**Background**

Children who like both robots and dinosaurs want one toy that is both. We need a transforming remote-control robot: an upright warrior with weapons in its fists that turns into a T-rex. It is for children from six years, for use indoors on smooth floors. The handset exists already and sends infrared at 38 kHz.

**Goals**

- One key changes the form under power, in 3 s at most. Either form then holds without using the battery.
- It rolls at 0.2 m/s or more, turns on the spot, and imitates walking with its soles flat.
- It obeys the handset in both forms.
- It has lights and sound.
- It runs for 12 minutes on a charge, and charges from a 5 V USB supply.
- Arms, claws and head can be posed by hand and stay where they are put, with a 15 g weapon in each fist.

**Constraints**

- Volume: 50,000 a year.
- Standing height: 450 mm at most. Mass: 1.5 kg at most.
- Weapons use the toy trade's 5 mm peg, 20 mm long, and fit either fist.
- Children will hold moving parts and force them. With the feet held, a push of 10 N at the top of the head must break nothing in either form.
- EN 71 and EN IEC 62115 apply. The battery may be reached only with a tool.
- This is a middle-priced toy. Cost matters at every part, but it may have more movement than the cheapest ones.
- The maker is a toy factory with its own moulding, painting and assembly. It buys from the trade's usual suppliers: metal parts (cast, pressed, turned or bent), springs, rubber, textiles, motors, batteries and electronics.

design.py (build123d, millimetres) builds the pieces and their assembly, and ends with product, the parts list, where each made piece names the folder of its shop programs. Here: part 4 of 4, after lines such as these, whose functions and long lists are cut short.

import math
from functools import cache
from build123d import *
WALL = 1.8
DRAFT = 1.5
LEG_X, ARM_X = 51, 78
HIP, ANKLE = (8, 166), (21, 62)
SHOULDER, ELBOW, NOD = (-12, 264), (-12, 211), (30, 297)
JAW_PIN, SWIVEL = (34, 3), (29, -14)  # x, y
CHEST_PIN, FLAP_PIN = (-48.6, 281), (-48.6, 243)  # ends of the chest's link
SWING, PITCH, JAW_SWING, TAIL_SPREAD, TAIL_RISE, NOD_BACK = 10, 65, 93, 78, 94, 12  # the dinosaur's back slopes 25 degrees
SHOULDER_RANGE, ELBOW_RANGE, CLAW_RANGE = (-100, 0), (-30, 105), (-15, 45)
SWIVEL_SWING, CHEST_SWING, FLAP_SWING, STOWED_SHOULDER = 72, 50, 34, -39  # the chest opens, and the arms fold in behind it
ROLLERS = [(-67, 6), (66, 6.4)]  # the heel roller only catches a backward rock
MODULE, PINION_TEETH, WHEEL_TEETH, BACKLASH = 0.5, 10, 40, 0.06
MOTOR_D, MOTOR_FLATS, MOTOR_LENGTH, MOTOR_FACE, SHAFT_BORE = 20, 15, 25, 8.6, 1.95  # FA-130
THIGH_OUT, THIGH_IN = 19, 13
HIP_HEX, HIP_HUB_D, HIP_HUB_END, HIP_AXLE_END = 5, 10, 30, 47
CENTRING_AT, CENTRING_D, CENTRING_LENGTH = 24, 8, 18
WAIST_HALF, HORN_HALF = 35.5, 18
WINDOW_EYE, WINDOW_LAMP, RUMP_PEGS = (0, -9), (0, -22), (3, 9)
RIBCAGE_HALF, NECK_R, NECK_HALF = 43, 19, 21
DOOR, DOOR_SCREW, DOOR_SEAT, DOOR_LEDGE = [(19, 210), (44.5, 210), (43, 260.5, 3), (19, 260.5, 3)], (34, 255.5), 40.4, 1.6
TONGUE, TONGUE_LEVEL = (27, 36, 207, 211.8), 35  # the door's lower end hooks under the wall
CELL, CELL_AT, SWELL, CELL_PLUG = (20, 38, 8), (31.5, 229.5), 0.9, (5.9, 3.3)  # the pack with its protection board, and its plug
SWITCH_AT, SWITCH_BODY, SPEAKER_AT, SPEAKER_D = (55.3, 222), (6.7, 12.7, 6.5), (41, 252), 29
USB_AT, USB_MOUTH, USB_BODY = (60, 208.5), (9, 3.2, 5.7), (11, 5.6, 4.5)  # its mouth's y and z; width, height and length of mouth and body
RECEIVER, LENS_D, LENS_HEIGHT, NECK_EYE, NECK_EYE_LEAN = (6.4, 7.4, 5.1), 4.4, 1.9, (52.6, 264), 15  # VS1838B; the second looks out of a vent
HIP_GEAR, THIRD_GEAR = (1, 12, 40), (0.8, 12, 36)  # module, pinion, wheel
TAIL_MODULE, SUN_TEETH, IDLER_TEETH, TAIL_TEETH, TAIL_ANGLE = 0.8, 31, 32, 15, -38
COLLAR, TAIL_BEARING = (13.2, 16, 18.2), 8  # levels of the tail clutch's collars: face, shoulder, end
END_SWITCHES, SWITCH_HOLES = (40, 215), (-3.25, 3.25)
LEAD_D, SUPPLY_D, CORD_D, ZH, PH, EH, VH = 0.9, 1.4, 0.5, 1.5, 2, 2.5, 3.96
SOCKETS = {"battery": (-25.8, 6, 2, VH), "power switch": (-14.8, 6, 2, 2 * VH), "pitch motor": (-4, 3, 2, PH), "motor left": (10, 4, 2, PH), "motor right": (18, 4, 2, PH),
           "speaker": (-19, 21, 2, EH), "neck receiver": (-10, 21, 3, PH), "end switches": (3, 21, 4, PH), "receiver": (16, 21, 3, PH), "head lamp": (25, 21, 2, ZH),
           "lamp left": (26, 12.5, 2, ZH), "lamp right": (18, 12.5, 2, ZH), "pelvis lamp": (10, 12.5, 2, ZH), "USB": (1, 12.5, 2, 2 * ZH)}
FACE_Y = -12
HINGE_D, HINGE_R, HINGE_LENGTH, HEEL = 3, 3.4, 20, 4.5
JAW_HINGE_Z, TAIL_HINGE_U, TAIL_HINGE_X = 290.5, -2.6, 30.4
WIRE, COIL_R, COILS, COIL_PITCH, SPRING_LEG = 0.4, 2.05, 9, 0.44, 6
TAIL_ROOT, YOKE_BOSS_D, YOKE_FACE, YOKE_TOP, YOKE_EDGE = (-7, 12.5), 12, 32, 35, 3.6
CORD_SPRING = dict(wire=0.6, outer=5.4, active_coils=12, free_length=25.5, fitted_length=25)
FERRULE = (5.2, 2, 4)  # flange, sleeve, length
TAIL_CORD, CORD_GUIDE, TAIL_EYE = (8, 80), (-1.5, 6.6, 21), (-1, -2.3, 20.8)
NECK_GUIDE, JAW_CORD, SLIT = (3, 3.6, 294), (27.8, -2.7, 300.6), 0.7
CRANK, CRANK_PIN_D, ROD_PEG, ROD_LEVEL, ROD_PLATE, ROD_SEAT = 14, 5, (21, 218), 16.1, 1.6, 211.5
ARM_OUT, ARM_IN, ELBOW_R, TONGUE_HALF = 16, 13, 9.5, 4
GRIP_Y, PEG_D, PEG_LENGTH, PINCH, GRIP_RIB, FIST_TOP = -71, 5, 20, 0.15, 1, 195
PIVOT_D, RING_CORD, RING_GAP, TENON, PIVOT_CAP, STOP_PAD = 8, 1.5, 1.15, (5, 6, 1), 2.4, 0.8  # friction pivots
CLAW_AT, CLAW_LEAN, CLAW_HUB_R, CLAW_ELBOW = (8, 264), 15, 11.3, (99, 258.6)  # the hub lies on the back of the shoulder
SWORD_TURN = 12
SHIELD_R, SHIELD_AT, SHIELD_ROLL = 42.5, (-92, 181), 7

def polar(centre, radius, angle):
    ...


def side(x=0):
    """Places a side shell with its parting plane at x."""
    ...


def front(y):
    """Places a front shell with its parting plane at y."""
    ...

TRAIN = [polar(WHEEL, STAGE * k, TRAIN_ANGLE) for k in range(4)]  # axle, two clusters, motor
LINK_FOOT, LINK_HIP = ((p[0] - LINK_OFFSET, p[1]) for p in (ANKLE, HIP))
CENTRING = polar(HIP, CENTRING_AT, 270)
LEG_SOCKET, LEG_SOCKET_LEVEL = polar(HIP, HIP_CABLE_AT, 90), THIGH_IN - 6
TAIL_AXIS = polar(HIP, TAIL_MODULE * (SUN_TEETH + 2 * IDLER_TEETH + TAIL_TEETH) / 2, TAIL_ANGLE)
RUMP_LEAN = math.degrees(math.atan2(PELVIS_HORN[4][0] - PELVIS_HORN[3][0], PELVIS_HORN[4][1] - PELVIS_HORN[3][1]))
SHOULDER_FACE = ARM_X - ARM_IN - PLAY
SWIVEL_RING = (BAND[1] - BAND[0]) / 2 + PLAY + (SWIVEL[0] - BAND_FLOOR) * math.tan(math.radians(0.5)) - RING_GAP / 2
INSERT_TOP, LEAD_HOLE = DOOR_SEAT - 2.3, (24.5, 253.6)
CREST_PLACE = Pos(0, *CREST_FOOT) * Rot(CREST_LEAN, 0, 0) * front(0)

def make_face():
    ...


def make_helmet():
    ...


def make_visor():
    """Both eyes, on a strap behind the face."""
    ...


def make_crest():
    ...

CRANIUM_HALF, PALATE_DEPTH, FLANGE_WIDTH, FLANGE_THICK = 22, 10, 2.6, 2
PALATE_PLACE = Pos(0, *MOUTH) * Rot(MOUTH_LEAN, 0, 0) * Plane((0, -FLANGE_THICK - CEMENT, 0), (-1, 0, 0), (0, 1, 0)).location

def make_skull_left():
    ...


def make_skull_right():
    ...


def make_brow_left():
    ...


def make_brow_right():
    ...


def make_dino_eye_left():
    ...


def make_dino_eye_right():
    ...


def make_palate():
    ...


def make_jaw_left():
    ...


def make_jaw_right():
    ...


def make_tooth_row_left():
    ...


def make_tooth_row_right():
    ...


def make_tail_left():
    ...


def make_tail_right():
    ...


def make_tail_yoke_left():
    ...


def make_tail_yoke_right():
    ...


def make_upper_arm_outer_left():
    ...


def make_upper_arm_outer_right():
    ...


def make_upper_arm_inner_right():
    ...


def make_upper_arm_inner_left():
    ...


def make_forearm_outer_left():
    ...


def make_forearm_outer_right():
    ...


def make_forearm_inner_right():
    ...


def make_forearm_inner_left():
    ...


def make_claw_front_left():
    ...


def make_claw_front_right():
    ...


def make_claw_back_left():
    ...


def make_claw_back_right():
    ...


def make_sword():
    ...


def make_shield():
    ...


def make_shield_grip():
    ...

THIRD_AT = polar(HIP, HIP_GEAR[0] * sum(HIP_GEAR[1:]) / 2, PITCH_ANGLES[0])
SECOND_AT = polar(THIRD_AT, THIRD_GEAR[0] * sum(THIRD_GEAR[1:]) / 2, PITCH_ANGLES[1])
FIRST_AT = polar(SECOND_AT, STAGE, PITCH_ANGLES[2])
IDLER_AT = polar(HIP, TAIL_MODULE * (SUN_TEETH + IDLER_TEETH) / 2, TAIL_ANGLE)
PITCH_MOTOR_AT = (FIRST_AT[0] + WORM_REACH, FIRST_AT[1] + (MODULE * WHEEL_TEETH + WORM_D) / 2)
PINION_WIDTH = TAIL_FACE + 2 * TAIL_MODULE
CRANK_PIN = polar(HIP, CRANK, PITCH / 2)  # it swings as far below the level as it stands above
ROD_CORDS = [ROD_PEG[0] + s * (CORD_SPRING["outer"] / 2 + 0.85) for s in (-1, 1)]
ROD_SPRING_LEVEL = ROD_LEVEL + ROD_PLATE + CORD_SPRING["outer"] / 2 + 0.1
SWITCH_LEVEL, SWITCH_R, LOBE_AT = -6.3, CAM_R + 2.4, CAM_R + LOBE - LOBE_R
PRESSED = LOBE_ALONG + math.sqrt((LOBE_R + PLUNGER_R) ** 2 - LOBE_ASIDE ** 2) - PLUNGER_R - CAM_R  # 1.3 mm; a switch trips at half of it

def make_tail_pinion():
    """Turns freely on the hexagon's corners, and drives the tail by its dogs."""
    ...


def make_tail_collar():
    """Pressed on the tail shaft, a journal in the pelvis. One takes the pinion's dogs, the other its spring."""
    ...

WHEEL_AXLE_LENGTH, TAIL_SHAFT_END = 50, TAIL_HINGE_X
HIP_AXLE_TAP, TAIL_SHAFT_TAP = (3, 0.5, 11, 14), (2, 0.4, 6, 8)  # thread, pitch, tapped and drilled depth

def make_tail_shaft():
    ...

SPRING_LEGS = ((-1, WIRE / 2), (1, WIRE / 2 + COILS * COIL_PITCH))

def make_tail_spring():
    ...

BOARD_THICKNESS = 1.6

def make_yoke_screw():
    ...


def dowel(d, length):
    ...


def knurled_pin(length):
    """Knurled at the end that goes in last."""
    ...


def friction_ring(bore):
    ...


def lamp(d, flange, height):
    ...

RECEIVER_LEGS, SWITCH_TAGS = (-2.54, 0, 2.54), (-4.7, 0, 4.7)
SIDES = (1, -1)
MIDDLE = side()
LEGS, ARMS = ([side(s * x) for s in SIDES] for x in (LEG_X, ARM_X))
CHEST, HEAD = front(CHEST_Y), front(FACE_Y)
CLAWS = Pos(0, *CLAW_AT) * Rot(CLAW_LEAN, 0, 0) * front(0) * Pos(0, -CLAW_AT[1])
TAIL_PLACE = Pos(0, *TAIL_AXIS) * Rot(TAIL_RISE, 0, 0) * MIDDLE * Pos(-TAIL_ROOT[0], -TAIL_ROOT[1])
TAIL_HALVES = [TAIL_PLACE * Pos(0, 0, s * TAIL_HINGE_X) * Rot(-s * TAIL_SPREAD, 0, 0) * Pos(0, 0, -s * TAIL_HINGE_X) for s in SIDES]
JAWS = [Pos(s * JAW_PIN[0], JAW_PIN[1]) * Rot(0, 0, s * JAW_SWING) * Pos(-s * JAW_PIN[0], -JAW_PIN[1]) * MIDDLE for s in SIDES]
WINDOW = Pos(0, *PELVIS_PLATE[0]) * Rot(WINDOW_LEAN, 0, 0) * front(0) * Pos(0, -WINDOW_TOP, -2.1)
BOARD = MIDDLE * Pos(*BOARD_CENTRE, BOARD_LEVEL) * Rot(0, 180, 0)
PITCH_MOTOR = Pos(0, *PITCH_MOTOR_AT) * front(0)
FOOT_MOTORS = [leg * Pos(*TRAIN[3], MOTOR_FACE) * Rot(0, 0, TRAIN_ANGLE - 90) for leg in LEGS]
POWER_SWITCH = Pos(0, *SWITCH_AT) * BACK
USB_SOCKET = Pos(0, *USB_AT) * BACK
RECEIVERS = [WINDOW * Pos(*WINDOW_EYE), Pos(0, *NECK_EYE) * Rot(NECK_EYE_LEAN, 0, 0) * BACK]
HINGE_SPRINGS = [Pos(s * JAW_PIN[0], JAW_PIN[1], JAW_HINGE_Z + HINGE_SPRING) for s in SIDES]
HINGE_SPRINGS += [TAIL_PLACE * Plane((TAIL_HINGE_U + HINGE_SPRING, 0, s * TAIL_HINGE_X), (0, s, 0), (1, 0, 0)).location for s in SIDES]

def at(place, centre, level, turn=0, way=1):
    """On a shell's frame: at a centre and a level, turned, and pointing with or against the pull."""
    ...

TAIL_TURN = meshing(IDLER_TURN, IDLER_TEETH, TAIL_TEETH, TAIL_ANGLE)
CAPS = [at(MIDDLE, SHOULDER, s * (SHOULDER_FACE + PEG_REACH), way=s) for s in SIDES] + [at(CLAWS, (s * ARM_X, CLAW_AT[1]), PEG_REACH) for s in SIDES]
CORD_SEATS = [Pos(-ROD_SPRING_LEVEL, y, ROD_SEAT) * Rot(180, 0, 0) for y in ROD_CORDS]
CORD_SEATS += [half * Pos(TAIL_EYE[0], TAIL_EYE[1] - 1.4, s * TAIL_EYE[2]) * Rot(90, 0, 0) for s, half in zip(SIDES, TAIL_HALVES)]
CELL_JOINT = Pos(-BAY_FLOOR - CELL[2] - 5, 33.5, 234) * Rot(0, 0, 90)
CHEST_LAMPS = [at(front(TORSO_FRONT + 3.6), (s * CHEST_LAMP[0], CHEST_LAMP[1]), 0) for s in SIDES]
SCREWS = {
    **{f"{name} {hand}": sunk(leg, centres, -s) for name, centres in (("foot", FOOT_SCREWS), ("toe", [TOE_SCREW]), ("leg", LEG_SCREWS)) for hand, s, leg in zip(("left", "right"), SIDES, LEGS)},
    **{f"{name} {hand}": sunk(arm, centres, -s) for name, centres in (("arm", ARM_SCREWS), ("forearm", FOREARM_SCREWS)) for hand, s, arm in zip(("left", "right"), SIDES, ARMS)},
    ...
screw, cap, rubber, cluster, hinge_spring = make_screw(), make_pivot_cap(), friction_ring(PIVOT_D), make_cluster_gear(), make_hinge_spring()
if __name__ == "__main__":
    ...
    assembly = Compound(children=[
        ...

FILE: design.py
        at(HEAD, (0, 315), -1.5) * lamp(5, 5.8, 8.6),  # Lamp-3
        HEAD * make_face(),  # Face-1
        HEAD * Rot(0, 180, 0) * make_helmet(),  # Helmet-1
        HEAD * make_visor(),  # Visor-1
        CREST_PLACE * make_crest(),  # Crest-1
        MIDDLE * make_skull_left(),  # Skull left-1
        MIDDLE * make_skull_right(),  # Skull right-1
        PALATE_PLACE * make_palate(),  # Palate-1
        side(CRANIUM_HALF) * make_brow_left(),  # Brow left-1
        side(-CRANIUM_HALF) * make_brow_right(),  # Brow right-1
        side(CRANIUM_HALF) * make_dino_eye_left(),  # Dino eye left-1
        side(-CRANIUM_HALF) * make_dino_eye_right(),  # Dino eye right-1
        JAWS[0] * make_jaw_left(),  # Jaw left-1
        JAWS[1] * make_jaw_right(),  # Jaw right-1
        JAWS[0] * make_tooth_row_left(),  # Tooth row left-1
        JAWS[1] * make_tooth_row_right(),  # Tooth row right-1
        *[Pos(s * JAW_PIN[0], JAW_PIN[1], JAW_HINGE_Z + 0.2) * knurled_pin(HINGE_LENGTH) for s in SIDES],  # Hinge pin
        at(MIDDLE, TAIL_AXIS, 0, TAIL_RISE) * make_tail_shaft(),  # Tail shaft-1
        at(MIDDLE, TAIL_AXIS, -COLLAR[0], TAIL_TURN) * make_tail_pinion(),  # Tail pinion-1
        *[at(MIDDLE, TAIL_AXIS, s * COLLAR[0], TAIL_RISE, s) * make_tail_collar() for s in SIDES],  # Tail collar
        at(MIDDLE, TAIL_AXIS, PINION_WIDTH - COLLAR[0]) * make_tail_spring(),  # Tail spring-1
        TAIL_PLACE * make_tail_yoke_left(),  # Tail yoke left-1
        TAIL_PLACE * make_tail_yoke_right(),  # Tail yoke right-1
        *[at(MIDDLE, TAIL_AXIS, s * YOKE_FACE, way=s) * make_yoke_screw() for s in SIDES],  # Yoke screw
        TAIL_HALVES[0] * make_tail_left(),  # Tail left-1
        TAIL_HALVES[1] * make_tail_right(),  # Tail right-1
        *[TAIL_PLACE * Pos(TAIL_HINGE_U + 0.2, 0, s * TAIL_HINGE_X) * Rot(0, 90, 0) * knurled_pin(HINGE_LENGTH) for s in SIDES],  # Hinge pin
        *[place * hinge_spring for place in HINGE_SPRINGS],  # Hinge spring
        ARMS[0] * make_upper_arm_outer_left(),  # Upper arm outer left-1
        ARMS[0] * make_upper_arm_inner_left(),  # Upper arm inner left-1
        ARMS[1] * make_upper_arm_outer_right(),  # Upper arm outer right-1
        ARMS[1] * make_upper_arm_inner_right(),  # Upper arm inner right-1
        ARMS[0] * make_forearm_outer_left(),  # Forearm outer left-1
        ARMS[0] * make_forearm_inner_left(),  # Forearm inner left-1
        ARMS[1] * make_forearm_outer_right(),  # Forearm outer right-1
        ARMS[1] * make_forearm_inner_right(),  # Forearm inner right-1
        *[at(arm, ELBOW, -10) * dowel(3, 20) for arm in ARMS],  # Elbow pin
        *[at(arm, ELBOW, k * s * (TONGUE_HALF + RING_GAP / 2)) * friction_ring(3) for s, arm in zip(SIDES, ARMS) for k in SIDES],  # Elbow ring
        CLAWS * make_claw_front_left(),  # Claw front left-1
        CLAWS * make_claw_back_left(),  # Claw back left-1
        CLAWS * make_claw_front_right(),  # Claw front right-1
        CLAWS * make_claw_back_right(),  # Claw back right-1
        *[place * cap for place in CAPS],  # Pivot cap
        *[place * Pos(0, 0, -RING_GAP / 2) * rubber for place in CAPS],  # Friction ring
        *[at(MIDDLE, NOD, s * (NECK_HALF + RING_GAP / 2)) * rubber for s in SIDES],  # Friction ring
        *[Pos(s * SWIVEL[0], SWIVEL[1], SHOULDER[1] + k * SWIVEL_RING) * rubber for s in SIDES for k in SIDES],  # Swivel ring
        Pos(ARM_X, GRIP_Y, FIST_TOP) * Rot(0, 0, SWORD_TURN) * front(0) * make_sword(),  # Sword-1
        ARMS[1] * Pos(GRIP_Y, FIST_TOP) * make_shield_grip(),  # Shield grip-1
        Pos(-ARM_X, *SHIELD_AT) * Rot(0, SHIELD_ROLL, 0) * front(0) * make_shield(),  # Shield-1
        *[place * screw for group in SCREWS.values() for place in group],  # Screw
    ])

    X, HANDS = (1, 0, 0), list(zip(("left", "right"), SIDES, (1, 2)))
    WHITE, GREY, DARK, SILVER, RED, GEAR = "#f1efe8 plastic", "#7f828b plastic", "#55585f plastic", "#a4a6ad metallic paint", "#d4141c clear", "#f4f1e4 plastic"

    def made(material, finish, *names):
        return {name: {"folder": name.lower().replace(" ", "_"), "material": material, "finish": finish} for name in names}

    def handed(*names):
        return [f"{name} {hand}" for name in names for hand in ("left", "right")]

    def shells(*names):
        return handed(*(f"{name} {half}" for name in names for half in ("outer", "inner")))

    def unit(bought, **grams):
        return {name.replace("_", " "): {"bought": bought, "grams": g, "material": material, "finish": finish} for name, (g, material, finish) in grams.items()}

    def copies(name, *numbers):
        return [f"{name}-{n}" for n in numbers]

    def one(*names):
        return [f"{name}-1" for name in names]

    def screws(*groups):
        owners = [group for group, places in SCREWS.items() for _ in places]
        return [f"Screw-{k + 1}" for k, owner in enumerate(owners) if owner in groups]

    def spot(place, *point):
        return tuple((place * Pos(*point)).position)

    def heading(place, *way):
        return tuple(Vector(spot(place, *way)) - place.position)

    def hinge(name, on, centre, x=0, axis=X, **more):
        return {"name": name, "type": "hinge", "on": on, "moves": name, "at": (x, *centre), "axis": axis, **more}

    def couple(follows, drive, ratio, *between):
        return {"follows": follows, "drive": drive, "ratio": ratio, "between": between}

    def both(**angles):
        return {f"{joint} {hand}": angle for joint, angle in angles.items() for hand, _, _ in HANDS}

    def put(names, way=None, travel=60, **more):
        names = [names] if isinstance(names, str) else names
        return {"put": names, **({"from": way, "travel": travel} if way else {}), **more}

    def group(name, first, *steps):
        return {"group": name, "steps": [put(first), *steps]}

    pieces = {
        **made("ABS", WHITE, *shells("Leg", "Toe", "Upper arm", "Forearm"), *handed("Torso", "Skull", "Jaw", "Tail", "Pitch case"),
               "Chest plate", "Chest link", "Battery door", "Face", "Helmet", "Sword", "Shield", "Shield grip", "Drive case base", "Drive case lid"),
        **made("ABS", GREY, *shells("Foot"), *handed("Pelvis", "Tooth row"), "Palate", "Rump panel"),
        **made("ABS", DARK, *handed("Claw front", "Claw back"), "Shoulder swivel"),
        **made("ABS", SILVER, *handed("Hip cap", "Brow")),
        **made("PC", RED, *handed("Chest lens", "Dino eye"), "Crest", "Visor", "Pelvis window"),
        **made("acetal (POM)", GEAR, *handed("Hip arm", "Tail yoke"), "Hip hub", "Spring seat", "Stop lever", "Jaw crank", "Jaw rod", "Pivot cap", "Leg link", "Wheel", "Roller", "Motor pinion",
               "Cluster gear", "Axle gear", "Second gear", "Third gear", "Tail idler", "Tail pinion", "Tail collar"),
        **made("PA6", GEAR, "Worm", "Hip gear"),  # they slide on acetal
        **made("TPE", "black rubber", "Tyre"),
        **made("free-cutting steel 11SMnPb30", "steel", "Hip axle", "Wheel axle", "Tail shaft"),
        **made("spring steel", "steel", "Clutch spring", "Tail spring", "Cord spring", "Centring spring", "Hinge spring"),
        **made("FR4", "green", "Board"),
        **{name: {"bought": f"ISO2338 {size}"} for name, size in (("Link pin", "3x18"), ("Roller pin", "2x16"), ("Drive pin", "2x18"), ("Gear pin", "2x20"),
                                                                  ("Stout gear pin", "3x22"), ("Idler pin", "3x20"), ("Elbow pin", "3x20"), ("Chest pin", "3x24"))},
        "Screw": {"bought": "TAPPING 2.6x8"},
        "Hip screw": {"bought": "ISO7045 M3x12"},
        "Yoke screw": {"bought": "ISO7045 M2x6"},
        "Door screw": {"bought": "ISO7045 M2.5x6"},
        "Insert": {"bought": "INSERT M2.5x4"},
        "Rod washer": {"bought": "ISO7089 M3"},
        **{name: {"bought": "ORING 8x1.5"} for name in ("Friction ring", "Swivel ring")},
        **{name: {"bought": "ORING 3x1.5"} for name in ("Elbow ring", "Chest ring")},
        "Lamp": {"bought": "LED 5"},
        "Pelvis lamp": {"bought": "LED 3"},
        **unit("knurled hinge pin 3 x 20", Hinge_pin=(1.1, "steel", "zinc steel")),
        **unit("knurled hinge pin 3 x 16", Flap_pin=(0.9, "steel", "zinc steel")),
        **unit("knurled hinge pin 3 x 32", Swivel_pin=(1.8, "steel", "zinc steel")),
        **unit("flanged crimp ferrule for 0.5 mm cord", Ferrule=(0.15, "brass", "brass")),
        **unit("nylon retaining washer for M2.5, grips the thread", Screw_retainer=(0.01, "PA6", "white plastic")),
        **unit("DC motor, size 130, 3.7 V 2 W, knurled shaft, with 100 nF across its tags", Motor=(17, "steel", "zinc steel"), Motor_shaft=(0.9, "steel", "steel")),
        **unit("slide switch 12.7 x 6.7, 5 A", Power_switch=(1.5, "steel", "zinc steel"), Switch_knob=(0.1, "PA6", "black plastic")),
        **unit("USB-C charging socket in a moulded body, 2 leads, with its 5.1 kilohm resistors", USB_socket=(1, "steel", "zinc steel")),
        **unit("microswitch 12.8 x 5.8, long plunger, 1 A", End_switch=(0.5, "PA6", "black plastic"), Plunger=(0.02, "PA6", "red plastic")),
        **unit("lithium-polymer battery 802036, 38 mm long, 3.7 V 500 mAh 15 C, with protection board and thermistor", Battery=(12, "aluminium", "aluminium")),
        **unit("battery connector BT2.0, keyed, 9 A", Battery_socket=(0.3, "PA6", "white plastic"), Battery_plug=(0.2, "PA6", "white plastic")),
        **unit("connector JST PH, 2 poles, 2 A", Leg_socket=(0.2, "PA6", "white plastic"), Leg_plug=(0.1, "PA6", "white plastic")),
        **unit("speaker 29 mm, 8 ohm 0.5 W", Speaker=(7, "steel", "black plastic")),
        **unit("infrared receiver VS1838B, 38 kHz", Receiver=(0.4, "epoxy", "black plastic")),
    }
    for name, end, (d, pitch, depth, _) in (("Hip axle", HIP_AXLE_END, HIP_AXLE_TAP), ("Tail shaft", TAIL_SHAFT_END, TAIL_SHAFT_TAP)):
        pieces[name]["threads"] = [{"male": False, "d": d, "pitch": pitch, "from": (0, 0, s * end), "to": (0, 0, s * (end - depth))} for s in SIDES]

    bodies = {
        "hips": one("Hip axle", "Hip hub", "Hip gear", "Clutch spring", "Spring seat", "Stop lever", "Jaw crank", *handed("Hip arm")) + copies("Hip screw", 1, 2) + copies("Centring spring", 1, 2),
        "pitch": one(*handed("Pitch case", "Pelvis", "Torso"), "Pelvis window", "Pelvis lamp", "Rump panel", "Stout gear pin", "Idler pin", "Rod washer", "Chest pin", "Battery door", "Door screw",
                     "Insert", "Screw retainer", "Battery", "Battery socket", "Battery plug", "Board", "Speaker", "Power switch", "USB socket", "Face", "Helmet", "Visor", "Crest")
        + copies("Lamp", 1, 2, 3) + copies("Motor", 3) + copies("Friction ring", 5, 6) + screws("case", "rod", "pelvis", "torso", "head", "board")
        + [copy for name in ("Gear pin", "End switch", "Receiver", "Swivel pin", "Chest ring", "Hinge pin", "Hinge spring") for copy in copies(name, 1, 2)],
        "worm": ["Motor shaft-3", "Worm-1"], "worm wheel": ["Cluster gear-5"], "second gear": ["Second gear-1"], "third gear": ["Third gear-1"], "tail idler": ["Tail idler-1"],
        "jaw rod": ["Jaw rod-1"] + copies("Cord spring", 1, 2) + copies("Ferrule", 1, 2),
        "tail": one("Tail shaft", "Tail pinion", "Tail spring", *handed("Tail yoke")) + copies("Tail collar", 1, 2) + copies("Yoke screw", 1, 2) + copies("Hinge pin", 3, 4) + copies("Hinge spring", 3, 4),
        "nod": one(*handed("Skull", "Brow", "Dino eye"), "Palate") + screws("skull"),
        "chest": ["Chest link-1"], "flap": one("Chest plate", "Flap pin", *handed("Chest lens")) + copies("Chest ring", 3, 4),
        "power switch": ["Switch knob-1"], "sword": ["Sword-1"], "shield": one("Shield", "Shield grip"),
    }
    # The body pitches with the arms and weapons as they stand, or with the arms folded away. A hand opens the chest and folds the empty arms in
    OPEN = {"chest": -CHEST_SWING, "flap": FLAP_SWING}
    joints = [
        # an end switch trips 5 degrees before each end, and the controller runs on for 0.17 s; if the body is held, the clutch slips
        hinge("pitch", "hips", HIP, range=(0, PITCH)),
        hinge("third gear", "pitch", THIRD_AT), hinge("second gear", "pitch", SECOND_AT), hinge("worm wheel", "pitch", FIRST_AT),
        hinge("worm", "pitch", PITCH_MOTOR_AT, axis=(0, 1, 0)), hinge("tail idler", "pitch", IDLER_AT),
        hinge("tail", "pitch", TAIL_AXIS, range=(-PITCH * SUN_TEETH / TAIL_TEETH, 0)),
        hinge("jaw rod", "hips", CRANK_PIN, -ROD_LEVEL),
        hinge("chest", "pitch", CHEST_PIN, range=(-CHEST_SWING, 0), holds_by=["Chest ring-1", "Chest link-1"]),
        hinge("flap", "chest", FLAP_PIN, range=(0, FLAP_SWING), after={"chest": -CHEST_SWING}, holds_by=["Chest ring-3", "Chest link-1"]),
        hinge("nod", "pitch", NOD, range=(-NOD_BACK, 0), holds_by=["Friction ring-5", "Skull left-1"]),
        {"name": "power switch", "type": "slide", "on": "pitch", "moves": "power switch", "at": spot(POWER_SWITCH, 0, 0), "axis": (0, 0, 1), "range": (-3, 0), "holds_by": ["Switch knob-1", "Power switch-1"]},
        *({"name": name, "type": "slide", "on": f"elbow {hand}", "moves": name, "at": (s * ARM_X, GRIP_Y, FIST_TOP), "axis": (0, 0, 1), "range": (0, 300), "loose": True,
           "holds_by": [peg, f"Forearm outer {hand}-1"]}
          for name, peg, (hand, s, _) in zip(("sword", "shield"), one("Sword", "Shield grip"), HANDS)),
    ]
    # Power runs from each motor to its joint; the trains are listed from the joint back to the motor
    couples = [
        couple("third gear", "pitch", HIP_GEAR[2] / HIP_GEAR[1], "Third gear-1", "Hip gear-1"),
        couple("second gear", "third gear", -THIRD_GEAR[2] / THIRD_GEAR[1], "Second gear-1", "Third gear-1"),
        couple("worm wheel", "second gear", -WHEEL_TEETH / PINION_TEETH, "Cluster gear-5", "Second gear-1"),
        couple("worm", "worm wheel", WHEEL_TEETH, "Worm-1", "Cluster gear-5"),
        couple("tail idler", "pitch", SUN_TEETH / IDLER_TEETH, "Tail idler-1", "Hip hub-1"),
        couple("tail", "tail idler", -IDLER_TEETH / TAIL_TEETH, "Tail pinion-1", "Tail idler-1"),
    ]
    joins = [
        *([name, "Hip axle-1", "press"] for name in one("Hip hub", "Spring seat", "Stop lever", "Jaw crank", *handed("Hip arm"))),
        *([name, "Tail shaft-1", "press"] for name in copies("Tail collar", 1, 2)),
        ["Worm-1", "Motor shaft-3", "press"], ["Flap pin-1", "Chest plate-1", "press"], ["Shield grip-1", "Shield-1", "glue"], ["Lamp-3", "Helmet-1", "glue"],
        *([a, b, "glue"] for a, b in map(lambda pair: one(*pair), (("Visor", "Face"), ("Crest", "Face"), ("Palate", "Skull left"), ("Rump panel", "Pelvis left"),
                                                                   ("Receiver", "Pelvis window"), ("Pelvis lamp", "Pelvis window"), ("Speaker", "Torso left")))),
    ]
    stops = [{"joint": "nod", "at": end, "between": one("Skull left", "Torso left")} for end in (-NOD_BACK, 0)]
    stops += [{"joint": "pitch", "at": end, "between": one("Stop lever", "Pelvis left")} for end in (0, PITCH)]
    stops += [{"joint": "power switch", "at": end, "between": one("Switch knob", "Power switch")} for end in (-3, 0)]
    stops += [{"joint": "chest", "at": end, "between": one("Chest link", "Torso left")} for end in (-CHEST_SWING, 0)]
    stops += [{"joint": "flap", "at": end, "between": one("Chest plate", "Chest link")} for end in (0, FLAP_SWING)]
    loops = [{"between": ["jaw rod", "pitch"], "type": "slot", "at": (-ROD_LEVEL, *ROD_PEG), "axis": X, "along": (0, 0, 1)}]
    followers, springs, drives, order = [], [], [], []
    for (_, _, n), angle in zip(HANDS, END_SWITCHES):
        bodies[f"plunger {n}"] = [f"Plunger-{n}"]
        joints.append({"name": f"plunger {n}", "type": "slide", "on": "pitch", "moves": f"plunger {n}", "at": (SWITCH_LEVEL, *polar(HIP, SWITCH_R, angle)),
                       "axis": (0, *polar((0, 0), 1, angle)), "range": (-PRESSED, 0) if n == 1 else (0, PRESSED)})
        followers.append({"joint": f"plunger {n}", "between": [f"Plunger-{n}", "Hip hub-1"], "toward": -1})

    for hand, s, n in HANDS:
        def own(*names):
            return [f"{name} {hand}-1" for name in names]

        x, pair, out, inward, ahead = s * LEG_X, (2 * n - 1, 2 * n), (s, 0, 0), (-s, 0, 0), heading(CLAWS, 0, 0, 1)
        hip, ankle, link, wheels, shoulder, elbow, claw, jaw, tail = (f"{name} {hand}" for name in ("hip", "ankle", "link", "wheels", "shoulder", "elbow", "claw", "jaw", "tail"))
        slow, fast, rotor, band = (f"{name} {hand}" for name in ("slow gear", "fast gear", "rotor", "swivel"))
        bodies |= {
            hip: own("Leg outer", "Leg inner", "Hip cap") + [f"Leg socket-{n}", f"Leg plug-{n}"] + screws(f"leg {hand}"),
            link: [f"Leg link-{n}"],
            ankle: own("Foot outer", "Foot inner", "Toe outer", "Toe inner") + [f"{name}-{n}" for name in ("Link pin", "Drive case base", "Drive case lid", "Motor")]
            + copies("Roller pin", *pair) + copies("Drive pin", *pair) + screws(f"foot {hand}", f"toe {hand}", f"drive {hand}"),
            wheels: [f"Wheel axle-{n}", f"Axle gear-{n}", *copies("Wheel", *pair), *copies("Tyre", *pair)],
            slow: copies("Cluster gear", pair[0]), fast: copies("Cluster gear", pair[1]), rotor: [f"Motor shaft-{n}", f"Motor pinion-{n}"],
            f"toe roller {hand}": copies("Roller", pair[0]), f"heel roller {hand}": copies("Roller", pair[1]),
            band: [f"{name}-{n}" for name in ("Shoulder swivel", "Pivot cap", "Friction ring")] + copies("Swivel ring", *pair) + screws(f"shoulder pivot {hand}"),
            shoulder: own("Upper arm outer", "Upper arm inner") + [f"Elbow pin-{n}"] + copies("Elbow ring", *pair) + screws(f"arm {hand}"),
            elbow: own("Forearm outer", "Forearm inner") + screws(f"forearm {hand}"),
            claw: own("Claw front", "Claw back") + [f"Pivot cap-{n + 2}", f"Friction ring-{n + 2}"] + screws(f"claw {hand}", f"claw pivot {hand}"),
            jaw: own("Jaw", "Tooth row"), tail: own("Tail") + [f"Cord spring-{n + 2}", f"Ferrule-{n + 2}"],
        }
        tail_pin = spot(TAIL_PLACE, 0, 0, s * TAIL_HINGE_X)
        joints += [
            hinge(hip, "hips", HIP, x, range=(-SWING, SWING)), hinge(link, "hips", LINK_HIP, x, range=(-SWING, SWING)), hinge(ankle, hip, ANKLE, x, range=(-SWING, SWING)),
            *(hinge(name, ankle, centre, x) for name, centre in zip((wheels, slow, fast, rotor, f"toe roller {hand}", f"heel roller {hand}"), TRAIN + ROLLERS)),
            hinge(band, "pitch", (SWIVEL[1], SHOULDER[1]), s * SWIVEL[0], (0, 0, -s), range=(0, SWIVEL_SWING), after={**OPEN, shoulder: STOWED_SHOULDER, elbow: ELBOW_RANGE[1]},
                  holds_by=[f"Swivel ring-{pair[0]}", *own("Torso")]),
            hinge(shoulder, band, SHOULDER, s * SHOULDER_FACE, range=SHOULDER_RANGE, holds_by=[f"Friction ring-{n}", *own("Upper arm inner")]),
            hinge(elbow, shoulder, ELBOW, s * ARM_X, range=ELBOW_RANGE, after={shoulder: -60}, holds_by=[f"Elbow ring-{pair[0]}", *own("Forearm outer")]),
            hinge(claw, shoulder, CLAW_AT, s * ARM_X, [s * k for k in heading(CLAWS, 0, 0, -1)], range=CLAW_RANGE, holds_by=[f"Friction ring-{n + 2}", *own("Upper arm outer")]),
            hinge(jaw, "pitch", (JAW_PIN[1], JAW_HINGE_Z + 7), s * JAW_PIN[0], (0, 0, -s), range=(0, JAW_SWING)),
            hinge(tail, "tail", tail_pin[1:], tail_pin[0], heading(TAIL_PLACE, s, 0, 0), range=(0, TAIL_SPREAD)),
        ]
        loops.append({"between": [link, ankle], "at": (x, *LINK_FOOT), "axis": X})
        train = [(wheels, f"Axle gear-{n}"), (slow, f"Cluster gear-{pair[0]}"), (fast, f"Cluster gear-{pair[1]}"), (rotor, f"Motor pinion-{n}")]
        couples += [couple(b[0], a[0], -WHEEL_TEETH / PINION_TEETH, b[1], a[1]) for a, b in zip(train, train[1:])]
        couples += [{"follows": jaw, "drive": "pitch", "ratio": JAW_SWING / PITCH, "cable": True},
                    {"follows": tail, "drive": "tail", "ratio": -TAIL_SPREAD * TAIL_TEETH / (PITCH * SUN_TEETH), "cable": True}]
        drives.append({"joint": wheels, "by": [f"Motor-{n}", f"Motor shaft-{n}"], "rated": 0.04, "peak": 0.15, "speed": 900})
        stops += [{"joint": joint, "at": end, "between": between} for joint, ends, between in (
            (hip, (-SWING, SWING), own("Leg inner", "Hip arm")), (band, (0, SWIVEL_SWING), [f"Shoulder swivel-{n}", *own("Torso")]),
            (shoulder, SHOULDER_RANGE, [*own("Upper arm inner"), f"Shoulder swivel-{n}"]), (elbow, ELBOW_RANGE, own("Forearm outer", "Upper arm outer")),
            (claw, CLAW_RANGE, own("Claw back", "Upper arm inner")), (jaw, (0,), own("Jaw", "Torso")), (tail, (0,), own("Tail", "Tail yoke"))) for end in ends]
        springs.append({"copy": f"Centring spring-{n}", "window": True, "from": ["hips", (x, CENTRING[0] - CENTRING_LENGTH / 2, CENTRING[1])], "to": [hip, (x, CENTRING[0] + CENTRING_LENGTH / 2, CENTRING[1])]})
        for k, fixed, moving in ((n, "pitch", jaw), (n + 2, "tail", tail)):
            tips = [spot(HINGE_SPRINGS[k - 1], way * SPRING_LEG, -COIL_R, z) for way, z in SPRING_LEGS][::s if k < 3 else -s]
            springs.append({"copy": f"Hinge spring-{k}", "from": [fixed, tips[0]], "to": [moving, tips[1]]})
        # the hip caps hide screws, so they are stuck with a hot-melt that peels off; the rest is cemented
        joins += [[*own(a, b), "glue"] for a, b in (("Hip cap", "Leg outer"), ("Brow", "Skull"), ("Dino eye", "Brow"), ("Tooth row", "Jaw"))]
        joins += [[*own("Chest lens"), "Chest plate-1", "glue"], [f"Lamp-{n}", *own("Torso"), "glue"], [f"Leg socket-{n}", *own("Leg inner"), "glue"]]
        # motor shafts and hinge pins are knurled; wheels and axle gears turn by their hexagons, and sole and gear case keep them on
        joins += [[a, b, "press"] for a, b in (
            (f"Motor pinion-{n}", f"Motor shaft-{n}"), (f"Axle gear-{n}", f"Wheel axle-{n}"), *((f"Wheel-{k}", f"Wheel axle-{n}") for k in pair), *((f"Tyre-{k}", f"Wheel-{k}") for k in pair),
            (f"Hinge pin-{n}", *own("Torso")), (f"Swivel pin-{n}", *own("Torso")), (f"Hinge pin-{n + 2}", *own("Tail yoke")))]
        order += [
            group(f"motor {hand}", [f"Motor-{n}", f"Motor shaft-{n}"], put(f"Motor pinion-{n}", X, 15)),
            group(f"axle {hand}", f"Wheel axle-{n}", put(f"Axle gear-{n}", X, 45)),
            *(group(f"wheel {k}", f"Wheel-{k}", put(f"Tyre-{k}", (way, 0, 0), 12)) for k, way in zip(pair, SIDES)),
            group(f"drive {hand}", f"Drive case base-{n}", put(copies("Drive pin", *pair), X), put(f"@motor {hand}", X), put(f"@axle {hand}", X),
                  *(put(f"Cluster gear-{k}", X) for k in pair), put(f"Drive case lid-{n}", X), put(screws(f"drive {hand}"), X, 30),
                  *(put(f"@wheel {k}", (way, 0, 0), 20) for k, way in zip(pair, SIDES))),
            group(f"toe {hand}", own("Toe outer"), put(f"Roller pin-{pair[0]}", inward), put(f"Roller-{pair[0]}", inward), put(own("Toe inner"), inward), put(screws(f"toe {hand}"), inward)),
            group(f"foot {hand}", own("Foot outer"), put([f"Roller pin-{pair[1]}", f"Link pin-{n}"], inward), put([f"Roller-{pair[1]}", f"Leg link-{n}"], inward),
                  put(f"@drive {hand}", inward, 80), put(f"@toe {hand}", inward, 80), put(own("Foot inner"), inward), put(screws(f"foot {hand}"), inward)),
            group(f"leg {hand}", own("Leg outer"), put(own("Hip arm"), inward), put(f"Centring spring-{n}", inward), put(f"@foot {hand}", inward, 80), put(own("Leg inner"), inward),
                  put(screws(f"leg {hand}"), inward), put([f"Leg socket-{n}", f"Leg plug-{n}"], inward, 20)),
            group(f"claw {hand}", own("Claw back"), *(put(name, ahead, 20) for name in (f"Friction ring-{n + 2}", f"Pivot cap-{n + 2}", screws(f"claw pivot {hand}")))),
            group(f"forearm {hand}", own("Forearm outer"), put(own("Forearm inner"), inward), put(screws(f"forearm {hand}"), inward)),
            group(f"shoulder {hand}", f"Shoulder swivel-{n}", *(put(f"Swivel ring-{k}", (0, 0, way), 10) for k, way in zip(pair, SIDES)),
                  *(put(name, out, 30) for name in (own("Upper arm inner"), f"Friction ring-{n}", f"Pivot cap-{n}", screws(f"shoulder pivot {hand}")))),
            group(f"arm {hand}", f"@shoulder {hand}", *(put(name, out) for name in (
                f"@claw {hand}", f"Elbow pin-{n}", f"Elbow ring-{pair[1]}", f"@forearm {hand}", f"Elbow ring-{pair[0]}")), put(own("Upper arm outer"), out), put(screws(f"arm {hand}"), inward),
                  put(own("Claw front"), path=[[4 * k for k in ahead], (s * 40, 0, 0)]), put(screws(f"claw {hand}"), ahead, 20)),
            group(f"torso {hand}", own("Torso"), put(f"Lamp-{n}", (0, 1, 0), 10), *([put("Board-1", inward), put(screws("board"), inward)] if s > 0 else [put("Insert-1", out, 20)])),
            group(f"jaw {hand}", own("Jaw"), put(own("Tooth row"), heading(JAWS[n - 1], 0, 0, -s), 40)),
            group(f"skull {hand}", own("Skull"), put(own("Brow"), out), put(own("Dino eye"), out), *([put("Palate-1", heading(PALATE_PLACE, 0, 0, -1))] if s > 0 else [])),
            group(f"tail half {hand}", own("Tail"), *(put(f"{name}-{n + 2}", heading(TAIL_HALVES[n - 1], 0, 0, -s), 30) for name in ("Cord spring", "Ferrule"))),
            group(f"tail {hand}", own("Tail yoke"), put(f"Hinge spring-{n + 2}", heading(TAIL_PLACE, 0, 0, -s), 30), put(f"@tail half {hand}", heading(TAIL_PLACE, 0, -1, 0), 30),
                  put(f"Hinge pin-{n + 2}", heading(TAIL_PLACE, 1, 0, 0), 30)),
        ]
    drives.append({"joint": "pitch", "by": ["Motor-3", "Motor shaft-3"], "rated": 0.55, "peak": 1.3, "speed": 29})
    LEFT, RIGHT, FRONT, REAR, UP = X, (-1, 0, 0), (0, -1, 0), (0, 1, 0), (0, 0, 1)
    order += [
        group("pitch motor", ["Motor-3", "Motor shaft-3"], put("Worm-1", FRONT, 20)),
        group("tail clutch", "Tail shaft-1", put("Tail collar-1", LEFT, 30), *(put(name, RIGHT, 50) for name in ("Tail spring-1", "Tail pinion-1"))),
        group("hip clutch", "Hip axle-1", put("Hip hub-1", RIGHT, 70), *(put(name, LEFT) for name in one("Hip gear", "Clutch spring", "Spring seat"))),
        group("jaw rod", "Jaw rod-1", put(copies("Cord spring", 1, 2), RIGHT, 20), put(copies("Ferrule", 1, 2), RIGHT, 20)),
        group("pitch drive", "Pitch case right-1", put(copies("Gear pin", 1, 2) + one("Stout gear pin", "Idler pin"), LEFT), *(put([f"End switch-{n}", f"Plunger-{n}"], LEFT) for n in (1, 2)),
              *(put(name, LEFT, 100) for name in ("Tail idler-1", "@tail clutch", "@hip clutch", "Cluster gear-5", "@pitch motor", "Second gear-1", "Third gear-1", "Pitch case left-1", "Stop lever-1")),
              *(put(name, RIGHT) for name in (screws("case"), "Tail collar-2", "@jaw rod", "Rod washer-1", screws("rod"), "Jaw crank-1"))),
        group("window", "Pelvis window-1", put(one("Receiver", "Pelvis lamp"), heading(WINDOW, 0, 0, -1), 20)),
        group("head", "Face-1", put("Visor-1", REAR, 30), put("Crest-1", FRONT, 30)),
        group("helmet", "Helmet-1", put("Lamp-3", FRONT, 20)),
        group("warrior's head", "@head", put("@helmet", REAR, 30), put(screws("head"), REAR, 30)),
        group("flap", "Chest plate-1", put(one(*handed("Chest lens")), FRONT, 30)),
        put("Pelvis left-1"), put("@window", RIGHT), put("@pitch drive", RIGHT, 100), put("Pelvis right-1", RIGHT), put(screws("pelvis"), RIGHT), put("Rump panel-1", (0, *polar((0, 0), 1, -RUMP_LEAN)), 20),
        put("@torso left", LEFT, 80), put("Speaker-1", RIGHT), put("Receiver-2", RIGHT), put(one("Power switch", "Switch knob"), RIGHT), put("USB socket-1", RIGHT), put("@warrior's head", RIGHT),
        *(put(name, RIGHT) for name in ("Chest pin-1", "Chest ring-1", "Chest link-1", "Chest ring-2")),
        # Now every plug goes on the board, with the right half lying open beside it: the battery's socket is fed into its bay, and the legs' plugs hang out at the hips
        put("@torso right", RIGHT, 80), put(screws("torso"), RIGHT),
    ]
    for hand, s, n in HANDS:
        out = (s, 0, 0)
        order += [put(f"@leg {hand}", out), put(f"Hip screw-{n}", out), put(f"Hip cap {hand}-1", out), put(f"@arm {hand}", out, 80), put(f"Swivel pin-{n}", UP, 40),
                  put(f"@jaw {hand}", FRONT, 70), put(f"Hinge spring-{n}", FRONT, 70), put(f"Hinge pin-{n}", UP, 30), put(f"Friction ring-{n + 4}", out, 20), put(f"@tail {hand}", out), put(f"Yoke screw-{n}", out)]
    order += [
        put("@skull left", LEFT, 80, turn={"at": (0, *NOD), "axis": X, "angle": -NOD_BACK}), put("@skull right", heading(PALATE_PLACE * Rot(0, -DRAFT, 0), 1, 0, 0), 80), put(screws("skull"), RIGHT),
        put(copies("Chest ring", 3, 4), FRONT, 30), put("@flap", FRONT, 40), put("Flap pin-1", LEFT, 70),
        put("Battery-1", RIGHT, 30), put(one("Battery socket", "Battery plug"), RIGHT, 30), put("Screw retainer-1", RIGHT, 20),
        {"put": ["Battery door-1"], "turn": {"at": (-TONGUE_LEVEL - 1, 0, DOOR[0][1] - 0.5), "axis": REAR, "angle": -12}, "path": [(-0.5, 0, 3.2), (-20, 0, 0)]}, put("Door screw-1", RIGHT, 20),
        group("shield", "Shield-1", put("Shield grip-1", REAR, 30)), put(["@shield", "Sword-1"], UP, 30),
    ]

    def lead(colour, *points, d=LEAD_D):
        """A wire through (body, point) pairs; it leaves each point the way that its neighbours lie."""
        places = [Vector(point) for _, point in points]
        legs = [(b - a).normalized() for a, b in zip(places, places[1:])]
        ways = [(a + b).normalized() for a, b in zip(legs[:1] + legs, legs + legs[-1:])]
        return {"d": d, "finish": colour, "through": [[body, tuple(place), tuple(way)] for (body, _), place, way in zip(points, places, ways)]}

    def on(body, *points):
        return [(body, point) for point in points]

    def harness(socket, tags, route, aside, first=0):
        """Leads side by side, from a part's tags along a route to their plug on the board, from its first pin on."""
        u, v, count, pitch = SOCKETS[socket]
        wires, (top, d) = [], (16, SUPPLY_D) if pitch >= VH else (9, LEAD_D)
        for k, (colour, tag) in enumerate(zip(COLOURS, tags)):
            shift = k - (len(tags) - 1) / 2
            plug = [spot(BOARD, u + (first + k - (count - 1) / 2) * pitch, v, BOARD_THICKNESS + height) for height in (top, 0)]
            wires.append(lead(colour, *tag, *((body, Vector(point) + Vector(aside) * shift) for body, point in route), *on("pitch", *plug), d=d))
        return wires

    def tags(body, place, spots, level, reach=2):
        return [on(body, spot(place, *at, level), spot(place, *at, level - reach)) for at in spots]

    def switch_tags(angle):
        place = at(MIDDLE, polar(HIP, SWITCH_R, angle), SWITCH_LEVEL, angle) * Rot(0, -90, 0)
        return tags("pitch", place, [(0, 0), (0, 5)], -8.5, 1.5)

    def receiver_tags(place):
        return [on("pitch", *(spot(place, leg, -RECEIVER[1] / 2 - drop, 0.75 - RECEIVER[2] - back) for drop, back in ((2.5, 0), (3.5, 0.6)))) for leg in RECEIVER_LEGS]

    COLOURS, MOTOR_TAGS, LAMP_TAGS, REAR_OF_MOTOR = ("red rubber", "black rubber", "white rubber"), [(-7, 0), (7, 0)], [(-1.2, 0), (1.2, 0)], -MOTOR_LENGTH - 2.5
    CELL_END, CELL_POLES = CELL_AT[1] + CELL[1] / 2, [(-1, 0), (1, 0)]
    cables = [
        # the pack and its connector lift out of the bay on slack leads, to be changed; it charges in its place
        *(lead(colour, *on("pitch", (-30, 25 + k, CELL_END), (-32, 25 + k, CELL_END + 2), (-35.5, 26 + k, CELL_END), (-36.5, 31 + k, CELL_END - 2.5), *(spot(CELL_JOINT, k, 0, z) for z in (8, 5))), d=SUPPLY_D)
          for colour, (k, _) in zip(COLOURS, CELL_POLES)),
        *harness("battery", tags("pitch", CELL_JOINT, CELL_POLES, -7), on("pitch", (-38, 30.5, 221), (-38, 27.8, 226), (-39, 27.8, 244), (-38, 24, 252), (-30, *LEAD_HOLE), (-21, *LEAD_HOLE), (0, 26, 238)), (0, 1.5, 0)),
        *harness("power switch", tags("pitch", POWER_SWITCH, [(0, tag) for tag in SWITCH_TAGS[1:]], -SWITCH_BODY[2] - 3), on("pitch", (0, 37, 229), (0, 18, 231)), (0, 0, 1.5)),
        *harness("USB", tags("pitch", USB_SOCKET, LAMP_TAGS, -USB_MOUTH[2] - USB_BODY[2], 3),
                 on("pitch", (7, 45.5, 216), (8, 43.5, 225), (7.5, 38, 229.5), (6, 26, 229.5), (6, 13, 229.5), (8, 6, 234)), (-1, 0, 0)),
        *harness("speaker", [on("pitch", (x, 36.7, 261)) for x in (-1, 1)], on("pitch", (3, 31, 260), (10, 23, 251)), (0, 1, 0)),
        *harness("neck receiver", receiver_tags(RECEIVERS[1]), on("pitch", (0, 46, 249), (0, 45, 236), (2, 39, 231.5), (4, 30, 238), (8, 13, 246)), (-1, 0, 0)),
        *harness("pitch motor", tags("pitch", PITCH_MOTOR, MOTOR_TAGS, REAR_OF_MOTOR, 0.5), on("pitch", (0, 41, 211), (0, 43, 215), (0, 41, 226), (4, 14, 227)), (9, 0, 0)),
        *harness("end switches", switch_tags(END_SWITCHES[0]), on("pitch", (-6, 36, 190), (-3, 37, 205), (-2, 41.5, 209.5), (-2, 44, 214), (-2, 41, 227), (-2, 10, 238)), (1, 0, 0)),
        *harness("end switches", switch_tags(END_SWITCHES[1]), on("pitch", (-8, -18, 153), (-8, -18.3, 164), (-6, -24, 179), (-2, -29, 188), (-2, -33.5, 192), (-2, -33, 204), (0, -24, 223), (3, -9, 243)), (1, 0, 0), 2),
        *harness("receiver", receiver_tags(RECEIVERS[0]), on("pitch", (4, -35.5, 157), (6, -35, 175), (6, -34.5, 195), (6, -31, 218), (6, -19, 242)), (1, 0, 0)),
        *harness("pelvis lamp", tags("pitch", WINDOW, [(u, WINDOW_LAMP[1]) for u, _ in LAMP_TAGS], -12, 1), on("pitch", (5, -29.5, 153), (10, -35, 170), (10, -34.5, 195), (10, -28, 222), (10, -13, 236)), (1, 0, 0)),
        *harness("head lamp", tags("pitch", HEAD, [(u, 315) for u, _ in LAMP_TAGS], -5.5, 0.5),
                 on("pitch", (0, -4.5, 311), (0, -9, 302), (0, FACE_Y, 294), (0, FACE_Y, 283), (0, -30, 270), (0, -31, 257), (6, -25, 249)), (1, 0, 0)),
    ]
    for hand, s, n in HANDS:
        x, (y, z) = s * LEG_X, LEG_SOCKET
        cables += harness(f"lamp {hand}", tags("pitch", CHEST_LAMPS[n - 1], LAMP_TAGS, -4, 1), on("pitch", (s * 21, -32.5, 247), (10 if s > 0 else 0, -26, 242)), (0, 0, 1))
        # each leg has its own pair, soldered to the socket at its hip; the body's pair is plugged into that just before the leg goes on
        leg_route = on(f"ankle {hand}", (x - 23.5, -9, 36), (x - 17, -3, 43), (x - 5, 4.5, 45), (x, 5.6, 54), (x + s * 2, 5.6, 66))
        leg_route += on(f"hip {hand}", (x + s * 4, 2, 84), (x + s * 5, -4, 110), (x + s * 5, -9, 140), (x + s * 5, -7, 169), (x + s * 3, 1, 178), (x - s * 3, y, z), (x - s * LEG_SOCKET_LEVEL, y, z))
        cables += [lead(colour, *tag, *((body, Vector(point) + Vector(0, k, 0)) for body, point in leg_route))
                   for colour, k, tag in zip(COLOURS, (-0.5, 0.5), tags(f"ankle {hand}", FOOT_MOTORS[n - 1], MOTOR_TAGS, REAR_OF_MOTOR, 1))]
        cables += harness(f"motor {hand}", [on(f"hip {hand}", *((x - s * (THIGH_IN + reach), y + k, z) for reach in (2, 7))) for k in (-1, 1)],
                          on("pitch", (s * 28, y + 1, 184), (s * 21, y - 4, 205), (s * 18, -4, 222), (11 if s > 0 else -12, -9, 228)), (0, 1, 0))
        cord_y, cord_end = ROD_CORDS[n - 1], CORD_SPRING["fitted_length"] + FERRULE[2]
        guide = [(s * (NECK_GUIDE[0] - 0.5), NECK_GUIDE[1], NECK_GUIDE[2] + rise) for rise in (-1, 1)]
        cables.append(lead("white fabric", *on("jaw rod", spot(CORD_SEATS[n - 1], 0, 0, cord_end), (-ROD_SPRING_LEVEL, cord_y, ROD_SEAT + 2), (-ROD_LEVEL - ROD_PLATE - 0.6, cord_y, ROD_PEG[1] + 22)),
                           *on("pitch", *guide, (s * 26, 2.3, JAW_CORD[2])),
                           *on(f"jaw {hand}", *(spot(JAWS[n - 1], JAW_CORD[1] - depth, JAW_CORD[2], s * JAW_CORD[0]) for depth in (0, 2))), d=CORD_D))
        cables.append(lead("white fabric", *on("pitch", *((s * w, *polar(TAIL_AXIS, *TAIL_CORD)) for w in (HORN_HALF - WALL, HORN_HALF + 0.5))),
                           ("tail", spot(TAIL_PLACE, *CORD_GUIDE[:2], s * CORD_GUIDE[2])),
                           *on(f"tail {hand}", *(spot(CORD_SEATS[n + 1], 0, 0, along) for along in (-1.6, 1, cord_end))), d=CORD_D))

    product = {
        "name": "Dino Guard transforming remote-control robot",
        "yearly": 50000,
        "pieces": pieces, "bodies": bodies, "joins": joins, "joints": joints, "stops": stops, "loops": loops, "couples": couples, "followers": followers, "springs": springs,
        # One rail: the 3.7 V pack (7.5 A), through its 9 A connector, 10 A sockets, the 5 A slide switch and a 3.5 A resettable fuse; 3.5 A with everything at its peak.
        # A lithium charger on the board takes 5 V from the USB socket and charges the pack at 0.25 A, to 4.2 V, ahead of the slide switch; meanwhile the controller keeps the motors off.
        # Behind a diode and a store, a 2.8 V regulator feeds controller, sound memory and both receivers.
        # Each motor has a bridge of four 4 A MOSFETs on a shunt. The controller's comparators chop it at 1.1 A a foot and 0.9 A for the pitch; a motor that stays at its limit for 0.5 s is stopped.
        # The feet's leads run through pelvis, hip plug, leg and ankle; the pitch motor's come out of its gear case.
        # End switches and infrared receivers: controller inputs. Four lamps: one transistor, a resistor each. Speaker: a MOSFET on a timer's pulse-width output. The slide switch cuts all drives.
        # Each pair ends in a keyed plug, which both end switches share, and is tacked with hot-melt at its part; the plugs on the board aren't drawn
        "cables": cables,
        "drives": drives,
        "tools": [{"on": f"Forearm outer {hand}-1", "at": (s * ARM_X, GRIP_Y, FIST_TOP), "payload_kg": 0.015} for hand, s, _ in HANDS],
        "rolls": {"along": FRONT, "wheels": [[f"wheels {hand}", f"Tyre-{2 * n}"] for hand, _, n in HANDS] + [[f"toe roller {hand}", f"Roller-{2 * n - 1}"] for hand, _, n in HANDS]},
        "order": order,
        "show": [
            {"light": True, "seconds": 0.3},
            {"move": {"roll": 50, "hip left": -8, "hip right": 8, "shoulder left": -20, "claw left": 40, "claw right": -10}, "seconds": 0.6},
            {"move": {"roll": 100, "hip left": 8, "hip right": -8, "shoulder right": -20, "claw left": -10, "claw right": 40}, "seconds": 0.6},
            {"move": {"roll": 150, **both(hip=0, claw=0, shoulder=-55, elbow=55)}, "seconds": 0.6},
            {"move": {"sword": 300, "shield": 200, **OPEN, **both(shoulder=STOWED_SHOULDER, elbow=ELBOW_RANGE[1])}, "seconds": 0.7},
            {"move": {"shield": 250, **both(swivel=SWIVEL_SWING)}, "seconds": 0.8},
            {"move": {"pitch": PITCH}, "seconds": 2.2},
            {"move": {"nod": -NOD_BACK, "roll": 230, **both(claw=25)}, "seconds": 1},
        ],
        "spec": {"grams": 1250, "volts": 3.7, "size": [None, None, 401], "run_hours": 0.2},
    }
